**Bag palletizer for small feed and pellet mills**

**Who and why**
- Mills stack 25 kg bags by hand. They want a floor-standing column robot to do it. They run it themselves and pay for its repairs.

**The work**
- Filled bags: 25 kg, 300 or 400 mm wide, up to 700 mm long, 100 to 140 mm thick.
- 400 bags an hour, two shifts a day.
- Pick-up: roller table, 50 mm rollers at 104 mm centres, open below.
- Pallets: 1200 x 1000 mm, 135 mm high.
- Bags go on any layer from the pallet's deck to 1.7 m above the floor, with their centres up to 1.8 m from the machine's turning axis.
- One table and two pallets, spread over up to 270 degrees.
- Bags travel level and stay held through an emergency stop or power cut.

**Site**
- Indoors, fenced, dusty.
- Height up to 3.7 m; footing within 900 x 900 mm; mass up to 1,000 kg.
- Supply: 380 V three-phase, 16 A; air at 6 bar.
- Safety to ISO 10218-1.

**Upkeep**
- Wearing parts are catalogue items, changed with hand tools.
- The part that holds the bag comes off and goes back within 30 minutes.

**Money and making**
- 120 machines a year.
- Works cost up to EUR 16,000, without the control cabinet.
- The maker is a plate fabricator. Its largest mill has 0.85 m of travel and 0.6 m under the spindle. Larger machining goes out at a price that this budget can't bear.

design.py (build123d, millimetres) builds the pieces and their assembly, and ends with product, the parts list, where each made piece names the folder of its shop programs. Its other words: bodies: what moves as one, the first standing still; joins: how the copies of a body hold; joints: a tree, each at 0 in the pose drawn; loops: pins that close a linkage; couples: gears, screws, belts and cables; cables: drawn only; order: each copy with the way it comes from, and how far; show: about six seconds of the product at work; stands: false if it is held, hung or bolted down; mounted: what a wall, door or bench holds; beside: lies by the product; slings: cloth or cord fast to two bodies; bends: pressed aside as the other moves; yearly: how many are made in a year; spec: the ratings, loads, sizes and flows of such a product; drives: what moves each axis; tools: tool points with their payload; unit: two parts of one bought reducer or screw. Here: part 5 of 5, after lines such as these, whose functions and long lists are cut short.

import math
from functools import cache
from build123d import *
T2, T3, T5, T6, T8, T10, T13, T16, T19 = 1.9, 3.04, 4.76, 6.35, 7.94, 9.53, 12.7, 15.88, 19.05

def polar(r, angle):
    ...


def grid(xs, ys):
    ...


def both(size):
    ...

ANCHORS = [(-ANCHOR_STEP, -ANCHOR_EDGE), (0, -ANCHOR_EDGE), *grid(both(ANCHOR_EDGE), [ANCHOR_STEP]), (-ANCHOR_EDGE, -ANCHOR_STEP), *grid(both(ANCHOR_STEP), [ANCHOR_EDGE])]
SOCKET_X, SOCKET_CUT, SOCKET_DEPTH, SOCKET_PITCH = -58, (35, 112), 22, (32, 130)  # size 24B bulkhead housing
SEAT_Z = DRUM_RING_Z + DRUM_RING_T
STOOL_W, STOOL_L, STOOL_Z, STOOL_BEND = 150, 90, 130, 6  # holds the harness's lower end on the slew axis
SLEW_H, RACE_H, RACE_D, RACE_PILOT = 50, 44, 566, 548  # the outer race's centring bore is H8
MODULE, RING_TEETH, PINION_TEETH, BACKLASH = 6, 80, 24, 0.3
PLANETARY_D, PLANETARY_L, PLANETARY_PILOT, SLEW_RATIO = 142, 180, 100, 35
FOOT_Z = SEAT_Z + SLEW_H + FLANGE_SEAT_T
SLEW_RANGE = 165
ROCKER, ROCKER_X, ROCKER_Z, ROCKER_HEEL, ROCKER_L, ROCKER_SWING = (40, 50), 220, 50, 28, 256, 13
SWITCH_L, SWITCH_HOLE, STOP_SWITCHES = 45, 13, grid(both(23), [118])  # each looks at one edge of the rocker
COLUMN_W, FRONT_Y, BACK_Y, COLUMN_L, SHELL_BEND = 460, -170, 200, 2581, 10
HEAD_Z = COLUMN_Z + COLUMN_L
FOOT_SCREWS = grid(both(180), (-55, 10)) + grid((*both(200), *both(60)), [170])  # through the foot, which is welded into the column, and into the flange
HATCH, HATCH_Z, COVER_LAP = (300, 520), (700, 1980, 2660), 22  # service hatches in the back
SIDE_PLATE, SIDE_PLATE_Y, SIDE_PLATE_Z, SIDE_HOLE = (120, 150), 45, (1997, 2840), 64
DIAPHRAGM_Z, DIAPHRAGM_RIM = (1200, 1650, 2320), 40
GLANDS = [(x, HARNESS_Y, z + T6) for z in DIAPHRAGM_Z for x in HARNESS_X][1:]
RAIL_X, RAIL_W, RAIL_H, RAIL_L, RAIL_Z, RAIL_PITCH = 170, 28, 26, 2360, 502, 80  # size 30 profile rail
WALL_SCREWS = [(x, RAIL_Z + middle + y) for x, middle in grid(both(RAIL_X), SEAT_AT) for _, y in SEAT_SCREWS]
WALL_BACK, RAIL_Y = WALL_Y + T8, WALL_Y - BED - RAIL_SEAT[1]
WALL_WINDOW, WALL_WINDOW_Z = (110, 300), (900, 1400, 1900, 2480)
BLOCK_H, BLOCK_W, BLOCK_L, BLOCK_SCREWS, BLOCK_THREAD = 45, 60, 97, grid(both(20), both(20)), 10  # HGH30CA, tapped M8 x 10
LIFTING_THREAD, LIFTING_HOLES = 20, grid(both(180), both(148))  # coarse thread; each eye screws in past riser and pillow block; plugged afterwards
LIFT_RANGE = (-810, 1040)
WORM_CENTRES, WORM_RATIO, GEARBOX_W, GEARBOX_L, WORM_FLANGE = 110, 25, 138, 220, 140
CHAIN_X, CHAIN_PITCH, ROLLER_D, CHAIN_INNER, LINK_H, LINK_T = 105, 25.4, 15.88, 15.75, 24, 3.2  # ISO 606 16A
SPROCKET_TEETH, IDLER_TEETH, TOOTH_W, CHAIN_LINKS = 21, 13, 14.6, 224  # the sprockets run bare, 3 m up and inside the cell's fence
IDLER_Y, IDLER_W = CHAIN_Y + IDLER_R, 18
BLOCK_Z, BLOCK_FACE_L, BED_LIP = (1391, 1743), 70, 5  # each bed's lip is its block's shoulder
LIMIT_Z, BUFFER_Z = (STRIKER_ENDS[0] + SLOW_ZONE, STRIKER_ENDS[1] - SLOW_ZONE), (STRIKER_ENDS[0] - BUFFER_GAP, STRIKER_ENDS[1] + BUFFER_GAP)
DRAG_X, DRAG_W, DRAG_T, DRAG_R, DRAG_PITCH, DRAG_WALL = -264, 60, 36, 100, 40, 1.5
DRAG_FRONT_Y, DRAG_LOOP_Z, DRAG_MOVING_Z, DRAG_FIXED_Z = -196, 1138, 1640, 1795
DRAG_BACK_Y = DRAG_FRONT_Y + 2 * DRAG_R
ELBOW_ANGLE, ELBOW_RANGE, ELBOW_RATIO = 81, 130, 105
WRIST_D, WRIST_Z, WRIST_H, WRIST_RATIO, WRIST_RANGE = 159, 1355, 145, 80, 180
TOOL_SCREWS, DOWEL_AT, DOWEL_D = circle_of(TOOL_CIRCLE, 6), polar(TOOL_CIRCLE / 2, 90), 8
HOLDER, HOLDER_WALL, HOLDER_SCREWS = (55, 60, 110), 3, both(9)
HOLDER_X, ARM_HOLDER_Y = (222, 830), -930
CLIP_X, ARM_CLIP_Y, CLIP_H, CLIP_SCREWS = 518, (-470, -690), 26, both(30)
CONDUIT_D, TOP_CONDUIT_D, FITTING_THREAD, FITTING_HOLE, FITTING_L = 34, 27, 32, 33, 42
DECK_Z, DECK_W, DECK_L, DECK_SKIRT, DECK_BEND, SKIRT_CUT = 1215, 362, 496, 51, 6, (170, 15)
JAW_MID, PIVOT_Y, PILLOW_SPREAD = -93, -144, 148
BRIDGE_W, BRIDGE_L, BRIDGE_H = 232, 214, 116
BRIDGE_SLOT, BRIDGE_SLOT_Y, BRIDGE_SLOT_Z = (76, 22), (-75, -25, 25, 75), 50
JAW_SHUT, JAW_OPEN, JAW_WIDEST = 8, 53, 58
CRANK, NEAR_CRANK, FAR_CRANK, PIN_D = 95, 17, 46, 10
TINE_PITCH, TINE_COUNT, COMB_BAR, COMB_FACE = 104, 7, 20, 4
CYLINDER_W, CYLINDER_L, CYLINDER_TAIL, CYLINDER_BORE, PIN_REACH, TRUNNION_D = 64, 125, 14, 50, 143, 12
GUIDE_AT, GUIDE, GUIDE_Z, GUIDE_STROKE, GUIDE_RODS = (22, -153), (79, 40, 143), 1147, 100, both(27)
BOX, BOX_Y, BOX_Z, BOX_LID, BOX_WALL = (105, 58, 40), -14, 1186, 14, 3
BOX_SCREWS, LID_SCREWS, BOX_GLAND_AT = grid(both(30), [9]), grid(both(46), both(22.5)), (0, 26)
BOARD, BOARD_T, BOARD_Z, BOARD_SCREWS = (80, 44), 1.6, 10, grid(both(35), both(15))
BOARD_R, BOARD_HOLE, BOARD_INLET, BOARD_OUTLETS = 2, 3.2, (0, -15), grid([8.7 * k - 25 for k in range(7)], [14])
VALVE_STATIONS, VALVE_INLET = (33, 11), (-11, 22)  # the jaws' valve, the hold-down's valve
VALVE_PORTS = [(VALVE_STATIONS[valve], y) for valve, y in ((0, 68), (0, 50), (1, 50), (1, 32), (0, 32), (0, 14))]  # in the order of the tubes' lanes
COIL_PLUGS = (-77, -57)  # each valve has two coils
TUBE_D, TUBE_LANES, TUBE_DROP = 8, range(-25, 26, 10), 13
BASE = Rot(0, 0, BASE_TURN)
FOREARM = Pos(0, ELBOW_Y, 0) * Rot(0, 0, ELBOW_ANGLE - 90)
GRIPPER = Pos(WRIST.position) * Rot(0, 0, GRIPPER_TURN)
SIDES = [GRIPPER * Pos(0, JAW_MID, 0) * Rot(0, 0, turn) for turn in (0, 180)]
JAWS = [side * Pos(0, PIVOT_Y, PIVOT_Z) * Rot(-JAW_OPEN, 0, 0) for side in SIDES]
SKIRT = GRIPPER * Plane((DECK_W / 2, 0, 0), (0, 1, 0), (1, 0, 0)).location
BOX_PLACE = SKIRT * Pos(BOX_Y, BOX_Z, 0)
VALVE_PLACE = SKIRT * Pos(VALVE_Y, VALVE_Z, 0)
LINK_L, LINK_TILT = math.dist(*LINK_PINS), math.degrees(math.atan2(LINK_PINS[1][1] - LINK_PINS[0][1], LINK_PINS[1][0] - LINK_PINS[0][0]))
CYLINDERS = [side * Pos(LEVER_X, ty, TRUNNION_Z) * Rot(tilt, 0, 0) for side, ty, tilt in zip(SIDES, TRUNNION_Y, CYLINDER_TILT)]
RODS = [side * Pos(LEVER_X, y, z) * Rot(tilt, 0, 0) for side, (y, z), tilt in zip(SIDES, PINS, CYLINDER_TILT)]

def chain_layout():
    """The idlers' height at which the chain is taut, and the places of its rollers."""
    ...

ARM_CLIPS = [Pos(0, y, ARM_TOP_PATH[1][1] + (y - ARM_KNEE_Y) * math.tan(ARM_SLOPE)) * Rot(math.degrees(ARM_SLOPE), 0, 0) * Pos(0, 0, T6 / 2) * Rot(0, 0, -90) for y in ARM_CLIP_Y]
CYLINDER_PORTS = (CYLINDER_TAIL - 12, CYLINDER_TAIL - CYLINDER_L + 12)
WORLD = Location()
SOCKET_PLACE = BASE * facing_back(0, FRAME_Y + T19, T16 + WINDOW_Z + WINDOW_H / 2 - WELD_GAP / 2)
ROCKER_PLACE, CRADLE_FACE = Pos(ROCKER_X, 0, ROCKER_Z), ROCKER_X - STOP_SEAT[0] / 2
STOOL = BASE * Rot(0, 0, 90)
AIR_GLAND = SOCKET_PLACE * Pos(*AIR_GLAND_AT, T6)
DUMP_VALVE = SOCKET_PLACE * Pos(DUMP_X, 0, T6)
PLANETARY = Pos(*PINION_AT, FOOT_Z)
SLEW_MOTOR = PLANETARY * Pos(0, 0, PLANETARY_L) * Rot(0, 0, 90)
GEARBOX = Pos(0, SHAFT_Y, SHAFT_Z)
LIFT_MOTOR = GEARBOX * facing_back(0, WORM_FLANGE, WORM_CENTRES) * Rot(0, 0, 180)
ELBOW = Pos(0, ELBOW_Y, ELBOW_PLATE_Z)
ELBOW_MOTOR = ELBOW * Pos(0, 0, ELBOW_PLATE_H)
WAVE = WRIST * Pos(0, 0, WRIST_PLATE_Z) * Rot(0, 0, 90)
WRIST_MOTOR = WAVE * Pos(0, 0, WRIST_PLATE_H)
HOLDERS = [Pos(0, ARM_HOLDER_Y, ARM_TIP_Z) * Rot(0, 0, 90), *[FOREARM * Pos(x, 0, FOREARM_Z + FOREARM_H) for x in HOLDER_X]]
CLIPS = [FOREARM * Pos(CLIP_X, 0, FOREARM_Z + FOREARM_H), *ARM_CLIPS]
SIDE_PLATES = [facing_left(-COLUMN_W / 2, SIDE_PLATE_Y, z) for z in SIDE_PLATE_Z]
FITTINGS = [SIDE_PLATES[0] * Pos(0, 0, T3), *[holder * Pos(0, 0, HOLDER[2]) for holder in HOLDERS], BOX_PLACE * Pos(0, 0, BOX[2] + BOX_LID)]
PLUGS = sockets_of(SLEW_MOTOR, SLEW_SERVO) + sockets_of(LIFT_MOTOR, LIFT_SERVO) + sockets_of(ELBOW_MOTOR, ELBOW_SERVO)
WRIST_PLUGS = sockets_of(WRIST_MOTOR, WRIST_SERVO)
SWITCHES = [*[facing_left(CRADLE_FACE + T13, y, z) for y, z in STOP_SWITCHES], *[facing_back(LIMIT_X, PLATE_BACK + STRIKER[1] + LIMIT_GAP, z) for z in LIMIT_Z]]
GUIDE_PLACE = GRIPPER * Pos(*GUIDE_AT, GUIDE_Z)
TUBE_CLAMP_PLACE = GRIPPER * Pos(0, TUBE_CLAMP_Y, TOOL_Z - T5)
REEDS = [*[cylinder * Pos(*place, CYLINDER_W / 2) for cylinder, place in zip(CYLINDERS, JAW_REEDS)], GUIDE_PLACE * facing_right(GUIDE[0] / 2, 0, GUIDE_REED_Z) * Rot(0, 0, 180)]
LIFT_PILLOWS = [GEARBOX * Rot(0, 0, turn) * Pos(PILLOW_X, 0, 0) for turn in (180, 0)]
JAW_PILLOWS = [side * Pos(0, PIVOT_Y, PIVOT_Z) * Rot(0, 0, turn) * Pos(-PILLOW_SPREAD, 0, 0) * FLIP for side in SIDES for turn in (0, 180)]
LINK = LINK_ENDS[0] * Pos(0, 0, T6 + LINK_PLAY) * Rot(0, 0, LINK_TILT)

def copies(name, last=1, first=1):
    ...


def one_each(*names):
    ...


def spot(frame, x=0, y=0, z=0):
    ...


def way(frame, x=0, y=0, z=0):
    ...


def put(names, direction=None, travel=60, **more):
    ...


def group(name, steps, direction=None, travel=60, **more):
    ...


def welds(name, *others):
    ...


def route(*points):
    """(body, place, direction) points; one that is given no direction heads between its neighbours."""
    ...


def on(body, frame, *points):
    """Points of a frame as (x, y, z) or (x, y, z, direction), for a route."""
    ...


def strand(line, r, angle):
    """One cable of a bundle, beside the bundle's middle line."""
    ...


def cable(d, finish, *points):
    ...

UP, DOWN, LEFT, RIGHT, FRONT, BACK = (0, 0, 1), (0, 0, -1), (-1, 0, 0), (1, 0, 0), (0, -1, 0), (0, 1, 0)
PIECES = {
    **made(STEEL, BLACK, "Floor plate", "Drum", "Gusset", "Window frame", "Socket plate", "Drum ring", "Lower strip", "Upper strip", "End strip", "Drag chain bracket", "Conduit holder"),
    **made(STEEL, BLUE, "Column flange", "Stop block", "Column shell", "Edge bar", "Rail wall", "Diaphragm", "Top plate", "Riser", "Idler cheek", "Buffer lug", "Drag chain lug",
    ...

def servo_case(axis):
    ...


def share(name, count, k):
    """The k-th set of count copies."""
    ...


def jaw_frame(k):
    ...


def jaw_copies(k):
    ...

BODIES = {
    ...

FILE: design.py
    "jaw link": ["Jaw link-1", *copies("Link bush", 3)],
}
JOINS = [  # MIG fillet welds in steel, TIG on the jaws; the beads aren't drawn
    *welds("Drum-1", "Floor plate-1", "Drum ring-1", "Window frame-1", *copies("Gusset", 4)), *welds("Floor plate-1", *copies("Gusset", 4), *copies("Stop cheek", 2), "Harness stool-1"),
    *[join for seat in copies("Stop seat", 2) for join in welds(seat, *copies("Stop cheek", 2))], *[[f"Idler cheek-{n}", f"Jack lug-{n}", "weld"] for n in (1, 2)],
    *welds("Column shell-1", "Column foot-1", "Rail wall-1", "Top plate-1", "Drag chain lug-1", *copies("Edge bar", 2), *copies("Diaphragm", 3)),
    *welds("Rail wall-1", "Column foot-1", *copies("Buffer lug", 2)), *welds("Column foot-1", "Guide tube-1", *copies("Idler cheek", 2)), *welds("Top plate-1", *copies("Riser", 2)),
    *welds("Column flange-1", "Stop block-1"), *welds("Switch flag-1", "Carriage plate-1", *copies("Striker", 2)),
    *welds("Carriage plate-1", "Arm top-1", "Arm bottom-1", *copies("Arm side", 2), *copies("Side rib", 4), *copies("Under rib", 2), *copies("Striker", 2), *copies("Adjuster lug", 2)),
    *welds("Arm side-1", "Side rib-1", "Side rib-3", "Under rib-1"), *welds("Arm side-2", "Side rib-2", "Side rib-4", "Under rib-2"), *welds("Rail wall-1", *copies("Idler cheek", 2), *copies("Diaphragm", 3)),
    *[join for side in copies("Arm side", 2) for join in welds(side, "Arm top-1", "Arm bottom-1", "Elbow housing-1")], *welds("Elbow housing-1", "Elbow motor plate-1", "Arm top-1", "Arm bottom-1"),
    *welds("Elbow hub-1", "Hub cap-1", "Hub ring-1", *copies("Forearm half", 2)), *welds("Wrist hub-1", "Wrist motor plate-1", *copies("Forearm half", 2)), *welds("Forearm half-1", "Forearm half-2"),
    *welds("Deck-1", "Bridge-1", "Valve bracket-1", *copies("Arch", 2)), *welds("Bridge-1", *copies("Arch", 2)),
    *[["Cross shaft-1", key, "press"] for key in ("Gearbox key-1", *copies("Sprocket key", 2))], ["Dowel-1", "Tool flange-1", "press"], ["Lift gearbox cap-1", "Lift gearbox end cover-1", "press"],
    *[[bush, seat, "press"] for bush, seat in zip(copies("Trunnion bush", 4), copies("Trunnion block", 4))],
    *[[bush, "Guide tube-1", "press"] for bush in copies("Edge bush", 2)], ["Hold-down pad-1", "Hold-down plate-1", "glue"],
    *[[bush, "Jaw link-1", "press"] for bush in copies("Link bush", 3)],
    # Each bed bonds to its weldment; the machined face on it is waxed, and comes off again
    ["Foot bed-1", "Column foot-1", "glue"], *[[bed, "Rail wall-1", "glue"] for bed in copies("Rail bed", 6)], *[[bed, "Carriage plate-1", "glue"] for bed in copies("Block bed", 4)],
]


def hinge(name, on, frame, axis=UP, limits=None):
    return {"name": name, "type": "hinge", "on": on, "moves": name, "at": spot(frame), "axis": way(frame, *axis), **({"range": list(limits)} if limits else {})}


JOINTS = [
    {**hinge("slew", "base", Pos(0, 0, SEAT_Z + SLEW_H / 2), UP, both(SLEW_RANGE)), "moves": "column"},
    {"name": "lift", "type": "slide", "on": "column", "moves": "carriage", "at": [0, RAIL_Y - RAIL_H, sum(BLOCK_Z) / 2], "axis": UP, "range": LIFT_RANGE},
    {**hinge("elbow", "carriage", ELBOW, UP, [limit - ELBOW_ANGLE for limit in both(ELBOW_RANGE)]), "moves": "forearm"},
    {**hinge("wrist", "forearm", WAVE * Pos(0, 0, -33), UP, both(WRIST_RANGE)), "moves": "gripper"},
    {"name": "hold-down", "type": "slide", "on": "gripper", "moves": "hold-down", "at": spot(GUIDE_PLACE, z=60), "axis": DOWN, "range": [0, GUIDE_STROKE]},
    hinge("slew pinion", "column", PLANETARY), hinge("slew rotor", "column", SLEW_MOTOR), hinge("lift shaft", "column", GEARBOX, RIGHT), hinge("lift rotor", "column", LIFT_MOTOR),
    *[hinge(name, "column", Pos(x, IDLER_Y, chain_layout()[0]), RIGHT) for name, x in zip(("left idler", "right idler"), both(CHAIN_X))],
    hinge("elbow rotor", "carriage", ELBOW_MOTOR), hinge("wrist rotor", "forearm", WRIST_MOTOR),
    {**hinge("stop rocker", "base", ROCKER_PLACE, RIGHT, both(ROCKER_SWING)), "holds_by": "load"},
]
LOOPS, JAW_ORDER, COMB_ORDER = [], [], []
for k, side in enumerate(("near", "far")):
    shaft, arm_1, arm_2, lever_1, lever_2, upper, lower = jaw_frame(k)
    jaw, shanks = JAWS[k], share("Shank", TINE_COUNT, k)
    along, back, outward = way(jaw, x=1), way(jaw, x=-1), way(jaw, y=-1)
    BODIES.update({f"{side} jaw": jaw_copies(k), f"{side} cylinder": [f"{name}-{k + 1}" for name in ("Jaw cylinder", "Reed switch", "Reed screw", "Slot nut")], f"{side} rod": [f"Jaw cylinder rod-{k + 1}"]})
    JOINS += [join for plate in (arm_1, arm_2, lever_1, lever_2) for join in welds(plate, shaft, upper, lower)] + welds(f"Low bar-{k + 1}", *shanks) + welds(shaft, *share("Link crank", 2, k))
    crank = [put(cheek, along, 280) for cheek in share("Link crank", 2, k)]
    levers = [put(lever_1, along, 240), put(lever_2, along, 230)]
    JOINTS += [hinge(f"{side} jaw", "gripper", jaw, RIGHT, (JAW_OPEN - JAW_WIDEST, JAW_OPEN - JAW_SHUT)), hinge(f"{side} cylinder", "gripper", CYLINDERS[k], RIGHT, both(10)),
               {"name": f"{side} rod", "type": "slide", "on": f"{side} cylinder", "moves": f"{side} rod", "at": spot(CYLINDERS[k], y=-60), "axis": way(CYLINDERS[k], y=-1), "range": [-9, 72]}]
    LOOPS.append({"between": [f"{side} rod", f"{side} jaw"], "at": spot(RODS[k]), "axis": along})
    JAW_ORDER += [
        *group(f"{side} cylinder", [
            put([f"Jaw cylinder-{k + 1}", f"Jaw cylinder rod-{k + 1}"]), put(f"Slot nut-{k + 1}", way(CYLINDERS[k], y=1), 110),
            *[put(f"{name}-{k + 1}", way(CYLINDERS[k], z=1), 20) for name in ("Reed switch", "Reed screw")], *[
            step for n, end in ((2 * k + 1, back), (2 * k + 2, along)) for step in group(f"trunnion {n}", [put(f"Trunnion block-{n}"), put(f"Trunnion bush-{n}", end, 20)], end, 20)]],
            way(SIDES[k], y=-1), 330),
        put(share("Trunnion screw", 4, k), DOWN, 25),
        *group(f"{side} jaw", [
            put(shaft), *(crank + levers if k else levers + crank), put(arm_1, back, 80), put(arm_2, along, 80), put([upper, lower], way(jaw, y=1), 30),
            *[step for n, end in ((2 * k + 1, back), (2 * k + 2, along)) for step in (
                put([f"Jaw pillow block-{n}", f"Jaw bearing race-{n}"], end, 50), put(f"Race set screw-{n + 2}", way(JAW_PILLOWS[n - 1], y=1), 12))]],
            way(jaw * Rot((NEAR_CRANK, FAR_CRANK)[k], 0, 0), z=-1), 160),
        *[step for n in (3, 4, 7, 8) for step in (put(f"Jaw pillow screw-{n - 2 * k}", UP, 40), put(f"Jaw pillow nut-{n - 2 * k}", DOWN, 70))],
        put(f"Lever pin-{k + 1}", path=[way(jaw, x=-35), way(SIDES[k], y=-160)]), put(f"Pin clip-{k + 1}", way(RODS[k], z=1), 20)]
    COMB_ORDER += [
        *group(f"{side} comb", [put(f"Top bar-{k + 1}"), put(shanks, way(jaw, z=-1), 30), put(share("Shank screw", TINE_COUNT, k), way(jaw, z=1), 35), put(f"Low bar-{k + 1}", outward, 30),
                                put(share("Tine", TINE_COUNT, k), way(jaw, z=-1), 60), put(share("Tine screw", 2 * TINE_COUNT, k), back, 35)], way(jaw, z=-1), 200),
        put(share("Comb screw", 6, k), outward, 20)]
JOINTS.append(hinge("jaw link", "near jaw", LINK * Pos(0, 0, T8 / 2), UP, both(55)))
LOOPS.append({"between": ["jaw link", "far jaw"], "at": spot(LINK, LINK_L, 0, T8 / 2), "axis": way(LINK, z=1)})


def way_to_opening(x, y, z, lift):
    """From a diaphragm to the nearest hatch in the column's back, or window in its rail wall, on that side of it."""
    floor, ceiling = max([FOOT_Z, *[d for d in DIAPHRAGM_Z if d < z + lift]]), min([HEAD_Z, *[d for d in DIAPHRAGM_Z if d > z + lift]])
    level, out = next((level, out) for levels, out in ((HATCH_Z, 250), (WALL_WINDOW_Z, -350)) for level in levels if floor < level < ceiling)
    return [[0, 0, lift], [-x, 120 - y, 0], [0, 0, level - z - lift], [0, out, 0]]


SOCKET_OUT, SKIRT_OUT = way(SOCKET_PLACE, z=1), way(SKIRT, z=1)
GLAND_PLACES = [(("Bundle gland-2", "Bundle nut-2"), (0, 0, DIAPHRAGM_Z[0] + T6)), *[((f"Harness gland-{n + 1}", f"Gland nut-{n + 1}"), place) for n, place in enumerate(GLANDS)]]
GRIPPER_ORDER = [  # built and tried on the bench
    put("Deck-1"), put("Bridge-1", UP), put(copies("Arch", 2), UP, 150), put("Valve bracket-1", SKIRT_OUT), put(copies("Tool screw", 6), DOWN, 150),
    *JAW_ORDER, *group("jaw link", [put("Jaw link-1"), put(copies("Link bush", 3), way(LINK, z=1), 15)], path=[way(LINK, x=-80), [0, 0, -160]]),
    put(copies("Link pin", 2), path=[way(LINK, z=-28), [0, 0, -120]]), put("Pin clip-3", DOWN, 20), put("Pin clip-4", UP, 20), *COMB_ORDER,
    put("Tube clamp-1", way(GRIPPER, y=1), 40), put(copies("Tube clamp screw", 2), UP, 20),
    put(one_each("Hold-down cylinder", "Hold-down rods"), UP, 95), put("Reed switch-3", SKIRT_OUT, 20), put("Reed screw-3", SKIRT_OUT, 20),
    put("Hold-down bracket-1", way(GRIPPER, y=-1, z=0.2), 30),
    put(share("Hold-down screw", 2, 0), way(GRIPPER, y=-1), 20), put(share("Hold-down screw", 2, 1), UP, 20),
    *group("hold-down plate", [put("Hold-down plate-1"), put("Hold-down pad-1", DOWN, 20)], DOWN, 30), put(share("Hold-down screw", 2, 2), DOWN, 20),
    put(["Valve block-1", *copies("Twin coil", 2)], SKIRT_OUT), put(copies("Valve screw", 2), SKIRT_OUT),
    put("Junction box-1", SKIRT_OUT), put(copies("Box screw", 2), SKIRT_OUT), put("Gripper board-1", SKIRT_OUT), put(copies("Board screw", 4), SKIRT_OUT), put("Box gland-1", UP, 20),
    *group("junction lid", [put("Junction lid-1"), put("Conduit fitting-5", SKIRT_OUT, 20), put("Fitting nut-5", way(SKIRT, z=-1), 20)], SKIRT_OUT), put(copies("Junction lid screw", 4), SKIRT_OUT, 30),
]
ORDER = [
    put("Floor plate-1"), *group("cradle", [put("Stop cheek-1"), put(copies("Stop seat", 2), UP, 90), put("Stop cheek-2", RIGHT)], UP), put("Harness stool-1", UP),
    put("Drum-1", UP, 260), *[put(f"Gusset-{k + 1}", way(BASE * Rot(0, 0, 45 + 90 * k), 1, 0, 1)) for k in range(4)], put("Window frame-1", SOCKET_OUT), put("Drum ring-1", UP),
    put(copies("Anchor stud", len(ANCHORS)), UP, 100), put(copies("Anchor washer", len(ANCHORS)), UP, 100), put(copies("Anchor nut", len(ANCHORS)), UP, 100),
    put("Earth washer-1", UP), put("Earth washer-2", UP), put("Earth bolt-1", UP),
    *[put(f"Stop buffer-{n}", path=[[0, y, 0], [0, 0, 55], [-120, 0, 0], [0, 0, 150]]) for n, y in ((1, 14), (2, -14))], put("Stop rocker-1", UP, 320),
    put("Rocker pin-1", LEFT, 80), put("Rocker clip-1", UP, 25), put(copies("Proximity switch", 2), LEFT, 30), put(copies("Switch nut", 2), LEFT, 45),
    put("Bundle gland-1", UP), put("Bundle nut-1", path=[[0, 0, -25], way(STOOL, x=100)]),
    put(one_each("Slewing ring inner race", "Slewing ring outer race"), UP), put(copies("Inner race screw", 36), UP, 70),
    *group("column", [
        put("Column foot-1"), put("Guide tube-1", UP, 100), put(copies("Idler cheek", 2), UP), put(copies("Jack lug", 2), UP),
        put("Column shell-1", BACK, 500), put(copies("Diaphragm", 3), FRONT, 400), put("Rail wall-1", FRONT, 150),
        put(copies("Buffer lug", 2), FRONT, 120), put(copies("Edge bar", 2), FRONT), put("Top plate-1", UP), put(copies("Riser", 2), UP), put("Drag chain lug-1", LEFT),
        put(["Foot bed-1", *copies("Rail bed", 6)], in_place="poured"), put(copies("Rail seat", 6), FRONT, 120), put(copies("Seat screw", len(WALL_SCREWS)), FRONT, 100),
        *group("flange", [put("Column flange-1"), put("Stop block-1", DOWN)], DOWN, 100),
        *[put(f"Foot screw-{n + 1}", path=[[0, 0, 250], [0, 120 - y, 0], [-x, 0, 0], [0, 200, 0]]) for n, (x, y) in enumerate(FOOT_SCREWS)],
        put(copies("Rail", 2), FRONT, 100), put(copies("Rail screw", 60), FRONT, 100),
        *[step for n, out in enumerate((UP, UP, DOWN, DOWN), 1) for step in (put([f"Buffer-{n}", f"Buffer plunger-{n}"], out, 120), put(f"Buffer nut-{n}", out, 60))],
        *[put(f"Rail block-{n}", path=[[0, 0, RAIL_Z + RAIL_L + BLOCK_L / 2 + 5 - BLOCK_Z[(n + 1) % 2]], [0, -100, 0]]) for n in (1, 2, 3, 4)],
        *[step for n, out, inward in ((1, LEFT, RIGHT), (2, RIGHT, LEFT)) for step in (
            put([f"Idler race-{n}", f"Idler-{n}"], FRONT, 200), put(f"Idler spacer-{n}", path=[[0, 45, 0], [0, 0, 200], [0, 300, 0]]), put(f"Idler bolt-{n}", path=[[72 * out[0], 0, 0], [0, 0, 200], [0, 180, 0], [150 * inward[0], 0, 0], [0, 140, 0]]),
            *[put(f"Idler {name}-{n}", path=[[26 * inward[0], 0, 0], [0, 0, 420], [0, -200, 0]]) for name in ("washer", "nut")],
            *group(f"jack {n}", [put(f"Jack screw-{n}"), put(f"Jack nut-{n}", DOWN, 90)], UP, 90))],
        put("Edge bush-1", DOWN, 25), put("Edge bush-2", path=[[0, 0, 20], [0, 110, 0], [0, 0, -300], [0, 200, 0]]),
        *[put(name, path=way_to_opening(x, y, z, lift)) for names, (x, y, z) in GLAND_PLACES for name, lift in zip(names, (25, -25))],
        put(one_each("Slew reducer case", "Slew reducer output", "Slew reducer sun"), path=[[0, 0, 160], [-70, 15, 0], [0, 250, 0]]),
        put([*servo_case("Slew"), "Slew motor rotor-1"], path=[[0, 0, 62], [-70, 15, 0], [0, 250, 0]]), put(share("Motor screw", 4, 0), path=[[0, 0, 315], [-70, 15, 0], [0, 250, 0]]),
        put(copies("Slew reducer screw", 4), DOWN, 40), put(share("Motor plug", 2, 0), LEFT, 20),
        put("Slew pinion-1", DOWN, 80), put("End washer-1", DOWN), put("Pinion screw-1", DOWN),
        put(copies("Lift switch", 2), FRONT, 100), put("Switch nut-3", path=[[0, 40, 0], [10, 0, 0], [0, 90, 0], [-52, 0, 0], [0, 200, 0]]), put("Switch nut-4", BACK, 300),
        put(copies("Switch nut", 6, 5), FRONT, 100)], UP, 150),
    *[put(share("Flange screw", 9, k), UP, 45) for k in range(4)], put(copies("Screw plug", 2) + copies("Lifting plug", len(LIFTING_HOLES)), UP, 20), put(copies("Pillow shim", 2), UP),
    *group("lift head", [
        put(one_each("Lift gearbox case", "Lift gearbox end cover", "Lift gearbox cap", "Worm wheel", "Worm")),
        *group("cross shaft", [put("Cross shaft-1"), put(["Gearbox key-1", *copies("Sprocket key", 2)], FRONT, 20)], RIGHT, 420),
        *[step for n, out in ((1, LEFT), (2, RIGHT)) for step in (
            put(f"Sprocket-{n}", out, 120), put(f"Sprocket set screw-{n}", BACK, 25), put([f"Lift pillow block-{n}", f"Lift bearing race-{n}"], out, 70))]], UP, 120),
    *[step for k in range(2) for step in (put(share("Gearbox screw", 2, k), UP, 300), put(share("Lift pillow bolt", 2, k), UP, 50), put(f"Race set screw-{k + 1}", way(LIFT_PILLOWS[k], y=1), 15))],
    put([*servo_case("Lift"), "Lift motor rotor-1"], BACK, 80), put(share("Motor screw", 4, 1), BACK, 30), put(share("Motor plug", 2, 1), DOWN, 20),
    put(copies("Chain", 2), in_place="threaded"), put(copies("Chain anchor", 2), FRONT),
    *[put(f"Chain keeper-{n}", path=[[0, 3.5, 0], [x, 0, 0], [0, -120, 0]]) for n, x in ((1, 30), (2, -30))], put(copies("Keeper screw", 4), FRONT, 70),
    *group("carriage", [
        put("Carriage plate-1"), put(copies("Striker", 2) + copies("Adjuster lug", 2), BACK), put("Switch flag-1", BACK, 70), put("Arm bottom-1", FRONT), put("Arm side-1", LEFT), put("Arm side-2", RIGHT), put("Arm top-1", UP),
        put(copies("Side rib", 4), FRONT, 120), put(copies("Under rib", 2), DOWN), *group("elbow housing", [put("Elbow housing-1"), put("Elbow motor plate-1", DOWN, 130)], FRONT)], FRONT, 120),
    put(copies("Block bed", 4), in_place="poured"), put(copies("Block screw", 16), FRONT, 40), put(copies("Adjuster screw", 2), path=[[0, 0, -360], [0, -100, 0]]),
    *[put(share(name, 3, k), FRONT, 45) for name in ("Anchor screw washer", "Anchor screw") for k in range(2)],
    put("Elbow case seal-1", DOWN, 60), put(one_each("Elbow reducer case", "Elbow reducer output", "Elbow input gear"), DOWN, 120), put(copies("Elbow case screw", 16), DOWN, 80),
    put(one_each("Elbow motor seal", "Grease nipple"), UP, 80), put([*servo_case("Elbow"), "Elbow motor rotor-1"], UP, 140), put(share("Motor screw", 4, 2), UP, 60),
    put("Input gear screw-1", DOWN, 70), put("Screw plug-3", DOWN, 30),
    put(share("Standoff", 3, 0), UP, 80), put("Elbow lid-1", UP, 150), put(share("Lid screw", 3, 0), UP, 20), put(share("Motor plug", 2, 2), BACK, 20),
    *group("forearm", [
        put("Elbow hub-1"), put("Hub cap-1", UP), put("Hub ring-1", DOWN), *group("forearm box", [put("Forearm half-1"), put("Forearm half-2", way(FOREARM, y=1))], way(FOREARM, x=1)),
        *group("wrist hub", [put("Wrist hub-1"), put("Wrist motor plate-1", DOWN, 110)], way(FOREARM, x=1)),
        put("Wrist case seal-1", DOWN, 60), put(one_each("Wrist reducer case", "Flexspline", "Wave generator"), DOWN, 100), put(copies("Wrist case screw", 12), DOWN, 70),
        put(["Wrist motor seal-1", "Grease nipple-2"], UP, 90), put([*servo_case("Wrist"), "Wrist motor rotor-1"], UP, 120), put(copies("Wrist motor screw", 4), UP, 100),
        put("Wave generator screw-1", DOWN, 70), put("Screw plug-4", DOWN, 30),
        put(share("Standoff", 3, 1), UP, 90), put("Wrist lid-1", UP, 80), put(share("Lid screw", 3, 1), UP, 30), put(copies("Wrist plug", 2), way(WRIST_MOTOR, y=1), 12)], DOWN),
    put(copies("Elbow output screw", 8), DOWN, 190), put("Hub cover-1", DOWN), put(copies("Hub cover screw", 4), DOWN, 20),
    put(copies("Conduit holder", 3) + copies("Conduit clip", 3), UP), put(copies("Holder screw", 8), UP, 130), put(copies("Holder screw", 12, 9), way(ARM_CLIPS[0], z=1)),
    put(copies("Conduit fitting", 4, 2), UP, 30),
    *[put(f"Fitting nut-{n + 2}", path=[[0, 0, -20], way(holder, x=55)]) for n, holder in enumerate(HOLDERS)],
    *group("tool flange", [put("Tool flange-1"), put("Dowel-1", DOWN, 30)], DOWN), put(copies("Wrist output screw", 8), DOWN, 45),
    *group("gripper", GRIPPER_ORDER, DOWN),
    *[put(f"Tool nut-{k + 1}", path=[[0, 0, 8.6], way(GRIPPER, *polar(35, 60 * k))]) for k in range(len(TOOL_SCREWS))],
    *[step for n, fitting, lock in ((1, "Conduit fitting-1", "Fitting nut-1"), (2, "Top fitting-1", "Fitting nut-6")) for step in group(
        f"side plate {n}", [put(f"Side plate-{n}"), put(fitting, LEFT, 20), put(lock, RIGHT, 20)], LEFT)], put(copies("Side plate screw", 8), LEFT, 20),
    put("Drag chain bracket-1", LEFT), put(copies("Bracket screw", 2), LEFT, 20), put("Drag chain-1", LEFT, 100), put(share("Drag chain screw", 2, 0), FRONT, 20), put(share("Drag chain screw", 2, 1), BACK, 20),
    *[put(share("Drag chain nut", 2, k), path=[[0, y, 0], [0, 0, 40]]) for k, y in enumerate((8, -8))],
    put(one_each("Lower bellows", "Upper bellows"), FRONT, 60), put("End strip-1", UP, 20), put("End strip-2", DOWN, 20), put(share("End strip screw", 4, 0), UP, 25), put(share("End strip screw", 4, 1), DOWN, 25),
    put(one_each("Lower strip", "Upper strip"), FRONT, 20), put(copies("Strip screw", 15), FRONT, 25),
    put("Socket plate-1", SOCKET_OUT), put(copies("Socket plate screw", 6), SOCKET_OUT),
    put("Supply socket-1", SOCKET_OUT), put(copies("Socket screw", 4), SOCKET_OUT), put("Box gland-2", SOCKET_OUT),
    *group("air unit", [put("Filter regulator-1"), put("Shut-off valve-1", way(SOCKET_PLACE, x=1), 20), put("Dump valve-1", way(SOCKET_PLACE, x=-1), 20), put("Pressure switch-1", SOCKET_OUT, 20)], SOCKET_OUT),
    put(copies("Regulator screw", 2), SOCKET_OUT),
    put(copies("Service cover", 3), BACK), put(copies("Cover screw", 18), BACK, 20), put("Pallet-1", UP),
]

# Conduits: their corrugations are left off
SIDE_X = -COLUMN_W / 2 - T3
HOLDER_TOP = HOLDER[2] + 14
COLUMN_CONDUIT = route(*on("column", Pos(0, 0, SIDE_PLATE_Z[0]), (SIDE_X - 14, SIDE_PLATE_Y, 0, LEFT), (-300, SIDE_PLATE_Y, 0, LEFT), (-362, 32, -62, DOWN), (-328, 15, -132), (-271, 6, -184)))
TOP_CONDUIT = route(*on("column", Pos(0, 0, SIDE_PLATE_Z[1]), (SIDE_X - 14, SIDE_PLATE_Y, 0, LEFT), (-275, SIDE_PLATE_Y, 0, LEFT), (-328, 125, 32), (-285, 265, 90), (-170, 360, 135), (-70, 380, 165)))
ARM_CONDUIT = route(*on("carriage", WORLD, (DRAG_X, DRAG_FRONT_Y, DRAG_MOVING_Z + 20, UP), (-246, -222, 1728), (-170, -275, 1775), (-60, -350, 1778)),
                    *[point for clip in ARM_CLIPS for point in on("carriage", clip, (0, 0, CLIP_H, RIGHT))], *on("carriage", WORLD, (0, ARM_HOLDER_Y + 30, 1705, FRONT)))
ELBOW_CONDUIT = route(*on("carriage", HOLDERS[0], (0, 0, HOLDER_TOP, UP), (0, 0, HOLDER_TOP + 30, UP)), *on("carriage", WORLD, (-55, -1020, 1896), (-104, -1150, 1900)),
                      *on("forearm", FOREARM, (10, -108, 1858), (135, -54, 1815)), *on("forearm", HOLDERS[1], (0, 0, HOLDER_TOP + 55, DOWN), (0, 0, HOLDER_TOP, DOWN)))
FOREARM_CONDUIT = route(*on("forearm", FOREARM, (HOLDER_X[0] + 20, 0, 1566), (345, 0, 1530)), *on("forearm", CLIPS[0], (0, 0, CLIP_H, RIGHT)), *on("forearm", FOREARM, (690, 0, 1533), (HOLDER_X[1] - 20, 0, 1576)))
WRIST_CONDUIT = route(*on("forearm", HOLDERS[2], (0, 0, HOLDER_TOP, UP), (0, 0, HOLDER_TOP + 26, UP), (92, 38, 214), (215, 75, 172)),
                      *on("gripper", GRIPPER, (105, 245, 1525), (215, 340, 1337), (315, 365, 1215), (368, 285, 1163), (342, 130, 1150), (312, 30, 1170)),
                      *on("gripper", FITTINGS[4], (0, 0, 44, DOWN), (0, 0, 14, DOWN)))
# From the socket, under the stool and up the slew axis: the bundle twists between its two glands
TWIST_TOP = DIAPHRAGM_Z[0] + T6 + 40
SLEW_RUN = route(*on("base", BASE, (0, 175, 62, FRONT), (0, 62, 50, FRONT), (0, 0, STOOL_Z - 15, UP), (0, 0, STOOL_Z + 30, UP)), *on("column", WORLD, (0, 0, DIAPHRAGM_Z[0] - 15, UP), (0, 0, TWIST_TOP, UP)))
BUNDLE_LANES = [(8, 0), (19.5, 0), (8, 120), (19.5, 40), (19.5, 80), (19.5, 120), (19.5, 160), (19.5, 200), (19.5, 240), (19.5, 300), (8, 240), (19.5, 270)]
ARM_LANES = [(0, -20.5), (60, -13), (180, -6), (120, 2), (240, 12), (300, 21)]  # angle in the conduits, and place across the drag chain


def through_gland(k, heading=UP):
    x, y, z = GLANDS[k]
    return [(x, y, z + dz, heading) for dz in (-25, 40)[::heading[2]]]


COLUMN_RUN = route(*on("column", WORLD, (-5, 70, 1380), (-60, 150, 1520), *through_gland(1), (-180, 135, 1830), (-180, 105, 1960)))
RISING_RUN = route(*on("column", WORLD, (25, 85, 1400), *through_gland(2)))
RETURN_RUN = route(*on("column", WORLD, (-15, 75, 1320, BACK), *through_gland(0, DOWN)))


def from_socket(k):
    """The k-th of the twelve lines that rise from the socket plate, as far as the first diaphragm."""
    return contact(k) + strand(SLEW_RUN, *BUNDLE_LANES[k])


def contact(k):
    return on("base", SOCKET_PLACE, (SOCKET_X + 8 * (-1) ** k, 6.5 * k - 49, T6 - SOCKET_DEPTH, DOWN))


def into_fitting(k):
    return route(*on("column", SIDE_PLATES[k], (0, 0, -16, UP)))


def to_plug(body, place):
    return on(body, place, (0, 0, 60, DOWN), (0, 0, 24, DOWN))


def to_arm(k):
    """The k-th of the arm's six cables: up the column, through the drag chain and into the holder behind the elbow."""
    x, lane = DRAG_X + ARM_LANES[k][1], (8, ARM_LANES[k][0])
    chain = [*on("column", WORLD, (x, DRAG_BACK_Y, DRAG_FIXED_Z - 50, DOWN), (x, DRAG_BACK_Y, DRAG_LOOP_Z, DOWN), (x, DRAG_FRONT_Y + DRAG_R, DRAG_LOOP_Z - DRAG_R, FRONT)),
             *on("carriage", WORLD, (x, DRAG_FRONT_Y, DRAG_LOOP_Z, UP), (x, DRAG_FRONT_Y, DRAG_MOVING_Z - 40, UP))]
    return from_socket(k + 6) + strand(COLUMN_RUN, 12, lane[1]) + strand(into_fitting(0) + COLUMN_CONDUIT, *lane) + chain + strand(ARM_CONDUIT, *lane)


def to_wrist(k):
    return to_arm(k) + strand(ELBOW_CONDUIT, 7, 90 * k) + strand(FOREARM_CONDUIT, 7, 90 * k)


def to_lift_motor(k):
    inside = route(*on("column", WORLD, *through_gland(3), (-175, 145, 2600), (-182, 110, 2795)))
    return from_socket(k + 2) + strand(RISING_RUN, 9, 120 * k) + strand(inside, 6, 180 * k) + strand(into_fitting(1) + TOP_CONDUIT, 6, 180 * k) + to_plug("column", PLUGS[k + 2])

def to_switch(k):
    """The slew's two overtravel switches, and the lift's lower and upper one."""
    end = (0, 0, SWITCH_L + 6, DOWN)
    if k < 2:
        return contact(12 + k) + on("base", WORLD, (20, 170 + 8 * k, 120), (85, 75 + 8 * k, 118)) + on("base", SWITCHES[k], end)
    if k == 2:
        return from_socket(4) + strand(RETURN_RUN, 9, 240) + on("column", WORLD, (-30, 150, 860), (35, 50, LIMIT_Z[0] + 40), (54, -5, LIMIT_Z[0])) + on("column", SWITCHES[k], end)
    return from_socket(5) + strand(RISING_RUN, 9, 240) + on("column", WORLD, *through_gland(4), (20, 100, LIMIT_Z[1] - 80)) + on("column", SWITCHES[k], end)


def to_air_unit(k, port, heading):
    """The leads of the dump valve and the pressure switch, through their gland in the socket plate."""
    x = 6 * k - 3
    gland = on("base", AIR_GLAND, (x, 0, -45, UP), (x, 0, 30, UP))
    return contact(14 + k) + gland + on("base", DUMP_VALVE, (x, -55, 75 + 15 * k), *([(0, -10, 100)] if k else [(-26, 0, 92), (0, 82, 60)]), (*port, heading))


def from_gland(k):
    """The k-th of the seven leads that leave the junction box beside the air hose."""
    x, z = polar(5.5, 45 * k - 135)
    return on("gripper", BOX_PLACE, (*BOARD_OUTLETS[k], BOARD_Z + BOARD_T, UP), (x, BOX[1] / 2 - 4, BOX_GLAND_AT[1] + z, BACK), (x, BOX[1] / 2 + 26, BOX_GLAND_AT[1] + z, BACK))


def air_tube(k, body, frame, port, heading):
    """From the k-th valve outlet through the clamp in the bridge's far end to a cylinder's flow control."""
    (x, y), lane = VALVE_PORTS[k], TUBE_LANES[k]
    over = on("gripper", GRIPPER, (160 + x / 2, 220 - lane, 1306 + x / 4), (85 + lane / 2, 200 - lane, 1336))
    clamp = on("gripper", TUBE_CLAMP_PLACE, (lane, 22, -TUBE_DROP, FRONT), (lane, -22, -TUBE_DROP, FRONT))
    return on("gripper", VALVE_PLACE, (y, 44, T5 + x, BACK)) + over + clamp + on(body, frame, (*port, heading))


# Supply, all from the controller's cabinet by way of the base socket:
#   380 V three-phase with neutral, on a 16 A breaker: drivers 1 to 3, and 220 V for driver 4. They share a braking resistor, and each has safe torque off and a safe brake output.
#   24 V, 6 A: four brakes (1, 1, 0.8 and 0.3 A), the dump valve, four proximity switches, the pressure switch, and the gripper board (fused at 1 A).
#   Air, 6 bar: a shut-off valve that vents and takes a padlock, the filter-regulator and the dump valve at the base, then one 8 mm hose to the gripper's valves.
# Stop circuit, in two channels to a safety controller. The stop button, the cell's gate, a slew switch, and a lift switch at over 100 mm/s make a category 1 stop: the drivers
#   brake all four axes along their path, and after 0.5 s their torque and the main contactor are cut and the four brakes close. The dump valve vents the air, and the valves' outputs drop.
#   If the power fails, the spring brakes alone stop the loaded arm from full speed: the slew (1870 N m, 760 J) in 23 degrees, the elbow (840 N m, 250 J) in 17, the wrist (104 N m) in 22.
#   Both valves have a closed centre: with their coils off the air is shut in, so the jaws stay shut and the hold-down keeps its 185 N on the bag, until the bleed buttons are pressed.
#   All four switches are on in normal running, each on two monitored outputs: a dead switch or a broken lead reads as the end of travel.
#   Elbow and wrist have safety-rated soft limits (ISO 10218-1, 5.12.3) on their absolute encoders, set a stopping distance inside each range and clear of the column.
# Slew motor, 2.3 kW, 18 A peak, and its brake: driver 1 and its brake output, orange 4 x 2.5 + 2 x 0.75 mm2; its encoder: driver 1, black 3 pairs.
# Lift motor, 3.1 kW, 24 A peak, and its brake: driver 2 and its brake output, orange 4 x 2.5 + 2 x 0.75; its encoder: driver 2, black 3 pairs.
# Elbow motor, 1.5 kW, 12 A peak, and its brake: driver 3 and its brake output, orange 4 x 1.5 + 2 x 0.5 through the drag chain; its encoder: driver 3, black 3 pairs.
# Wrist motor, 0.4 kW, 8 A peak, and its brake: driver 4 and its brake output, black 4 x 0.75 + 2 x 0.34 through the drag chain and the conduits as far as the forearm's; its encoder: driver 4, black 3 pairs.
# Switches, two 0.5 from the slew's rocker and two 1.5 from the lift's flag: safety inputs 0 to 7 in pairs, grey 4 x 0.25 each.
# Dump valve: a safety output and its feedback input, grey 4 x 0.25. Pressure switch, which halts the cycle under 5 bar: input 6, grey 3 x 0.25.
# Gripper board: grey 10 x 0.25, with 24 V, 0 V, outputs 0 to 3 (jaws shut, jaws open, hold-down down, hold-down up; a twin lead each)
#   and inputs 3 to 5 (jaws shut, jaws open, hold-down up; a twin lead each).
# Earth: the green-yellow core of each motor cable, and the bolt on the floor plate.
# Cables are torsion-rated to 180 degrees a metre. They and the hoses run from end to end without their ties and in-line couplers
ORANGE, SHEATH, GREY, AIR = "#f2561d rubber", "black rubber", "#55585c rubber", "#2a9fe0 plastic"
GLAND_TOP = (0, BOX[1] / 2 + 26, BOX_GLAND_AT[1])
JAW_CONTROLS = [[(f"{side} cylinder", frame, (6.5, y, CYLINDER_W / 2 + 10), LEFT) for y in CYLINDER_PORTS] for side, frame in zip(("near", "far"), CYLINDERS)]
FLOW_CONTROLS = [*JAW_CONTROLS[0], *[("gripper", GUIDE_PLACE, (x, 17, GUIDE[2] + 7), FRONT) for x in both(9)], *JAW_CONTROLS[1]]
CABLES = [
    *[cable(CONDUIT_D, "#1c1f22 plastic", *line) for line in (COLUMN_CONDUIT, ARM_CONDUIT, ELBOW_CONDUIT, FOREARM_CONDUIT, WRIST_CONDUIT)],
    cable(TOP_CONDUIT_D, "#1c1f22 plastic", *TOP_CONDUIT),
    *[cable(d, finish, *from_socket(k), *strand(RETURN_RUN, 9, 120 * k), *on("column", WORLD, (-35 + 14 * k, 120, 930 + 45 * k, DOWN)), *to_plug("column", PLUGS[k]))
      for k, (d, finish) in enumerate(((12, ORANGE), (6, SHEATH)))],
    *[cable(d, finish, *to_lift_motor(k)) for k, (d, finish) in enumerate(((12, ORANGE), (6, SHEATH)))],
    *[cable(4, GREY, *to_switch(k)) for k in range(4)],
    cable(4, GREY, *to_air_unit(0, (0, 62, 26), FRONT)), cable(4, GREY, *to_air_unit(1, (0, 0, 76), DOWN)),
    *[cable(d, finish, *to_arm(4 + k), *to_plug("carriage", PLUGS[4 + k])) for k, (d, finish) in enumerate(((10, ORANGE), (6, SHEATH)))][::-1],
    *[cable(d, SHEATH, *to_wrist(k), *on("forearm", WRIST_PLUGS[k], (0, 0, 18, DOWN))) for k, d in enumerate((7, 6))],
    cable(6, GREY, *to_wrist(2), *strand(WRIST_CONDUIT, 6, 0), *on("gripper", BOX_PLACE, (*BOARD_INLET, BOARD_Z + BOARD_T, DOWN))),
    cable(8, AIR, *on("base", DUMP_VALVE, (0, 0, -20, DOWN)), *to_wrist(3)[1:], *strand(WRIST_CONDUIT, 6, 180), *on("gripper", BOX_PLACE, (0, BOX[1] / 2 - 4, BOX_GLAND_AT[1], BACK), (*GLAND_TOP, BACK), (34, 78, 26), (66, 30, 26, FRONT)),
          *on("gripper", VALVE_PLACE, (-108, VALVE_INLET[0], T5 + VALVE_INLET[1], RIGHT))),
    *[cable(3, SHEATH, *from_gland(k), *on("gripper", BOX_PLACE, (55, 88 + 4 * k, 26)), *on("gripper", VALVE_PLACE, (plug, 42, T5 + x, FRONT)))
      for k, (x, plug) in enumerate(grid(VALVE_STATIONS, COIL_PLUGS))],
    *[cable(3, SHEATH, *from_gland(k + 4), *on("gripper", GRIPPER, (BRIDGE_W / 2, BRIDGE_SLOT_Y[1] + 4 * k - 4, DECK_Z + 80, LEFT), *via), *on(body, REEDS[k], (0, -12, 2.5, BACK))) for k, (body, via) in enumerate((
        ("near cylinder", [(0, -60, 1312), (-20, -150, 1300)]), ("far cylinder", [(70, -35, 1310)]), ("gripper", [(100, -80, 1306), (80, -135, 1312)])))],
    *[cable(TUBE_D, AIR if k % 2 else "#f0502a plastic", *air_tube(k, *control)) for k, control in enumerate(FLOW_CONTROLS)],
]
SPROCKET_RATIO = -360 / (SPROCKET_TEETH * CHAIN_PITCH)
JAW_SWING = JAW_OPEN - JAW_SHUT

product = {
    "name": "Column bag palletizer",
    "yearly": 120,
    "pieces": PIECES,
    "bodies": BODIES,
    "joins": JOINS,
    "joints": JOINTS,
    "loops": LOOPS,
    "couples": [
        {"follows": "slew pinion", "drive": "slew", "ratio": -RING_TEETH / PINION_TEETH, "between": ["Slew pinion-1", "Slewing ring inner race-1"]},
        {"follows": "slew rotor", "drive": "slew pinion", "ratio": SLEW_RATIO, "between": ["Slew reducer sun-1", "Slew reducer output-1"], "unit": True},
        *[{"follows": "lift shaft", "drive": "lift", "ratio": SPROCKET_RATIO, "between": [f"Sprocket-{n}", f"Chain anchor-{n}"], "belt": f"Chain-{n}"} for n in (1, 2)],
        *[{"follows": idler, "drive": "lift shaft", "between": [f"Idler-{n}", f"Sprocket-{n}"], "belt": f"Chain-{n}"} for n, idler in ((1, "left idler"), (2, "right idler"))],
        {"follows": "lift rotor", "drive": "lift shaft", "ratio": WORM_RATIO, "between": ["Worm-1", "Worm wheel-1"], "unit": True},
        {"follows": "elbow rotor", "drive": "elbow", "ratio": -ELBOW_RATIO, "between": ["Elbow input gear-1", "Elbow reducer output-1"], "unit": True},
        {"follows": "wrist rotor", "drive": "wrist", "ratio": -WRIST_RATIO, "between": ["Wave generator-1", "Flexspline-1"], "unit": True},
    ],
    "drives": [  # motor x ratio x efficiency: 0.9 at the slew, 0.8 at the lift, 0.75 at elbow (held to its reducer's rating) and wrist; cylinders at 6 bar and their worst angle
        {"joint": "slew", "by": ["Slew motor stator-1", "Slew motor rotor-1"], "rated": 1150, "peak": 2300, "speed": 100, "brake": True},
        {"joint": "lift", "by": ["Lift motor stator-1", "Lift motor rotor-1"], "rated": 3400, "peak": 7500, "speed": 700, "brake": True},
        {"joint": "elbow", "by": ["Elbow motor stator-1", "Elbow motor rotor-1"], "rated": 412, "peak": 1030, "speed": 140, "brake": True},
        {"joint": "wrist", "by": ["Wrist motor stator-1", "Wrist motor rotor-1"], "rated": 76, "peak": 220, "speed": 225, "brake": True},
        *[{"joint": f"{side} jaw", "by": [f"Jaw cylinder-{n}", f"Jaw cylinder rod-{n}"], "rated": 70, "peak": 80, "speed": 125} for n, side in ((1, "near"), (2, "far"))],
        {"joint": "hold-down", "by": ["Hold-down cylinder-1", "Hold-down rods-1"], "rated": 140, "peak": 185, "speed": 250},
    ],
    "tools": [{"on": "Deck-1", "at": spot(GRIPPER, 0, JAW_MID, 1030), "payload_kg": 25}],
    "bends": [[buffer, "Stop rocker-1"] for buffer in copies("Stop buffer", 2)],
    # The bellows fold pleat by pleat and the drag chain rolls, each within its own length
    "slings": [[name, "column", "carriage"] for name in one_each("Lower bellows", "Upper bellows", "Drag chain")],
    "cables": CABLES,
    "order": ORDER,
    "show": [
        {"move": {"lift": -300, "elbow": -60, "wrist": 60}, "seconds": 0.9},
        {"move": {"near jaw": JAW_SWING, "hold-down": 70}, "seconds": 0.5},
        {"move": {"lift": 300}, "seconds": 1},
        {"move": {"slew": 72, "elbow": 10, "wrist": -86}, "seconds": 1.1},
        {"move": {"lift": -600}, "seconds": 1.4},
        {"move": {"near jaw": 0, "hold-down": 0}, "seconds": 0.5},
        {"move": {"lift": 0, "slew": 0, "elbow": 0, "wrist": 0}, "seconds": 1.1},
    ],
    "stands": False,
    "mounted": ["Floor plate-1", *copies("Anchor stud", len(ANCHORS))],  # the studs go on 125 into the concrete, set in resin; they are drawn from the floor up
    "beside": ["Pallet-1"],
    "spec": {"grams": 800000, "volts": 380, "watts": 7300},
}
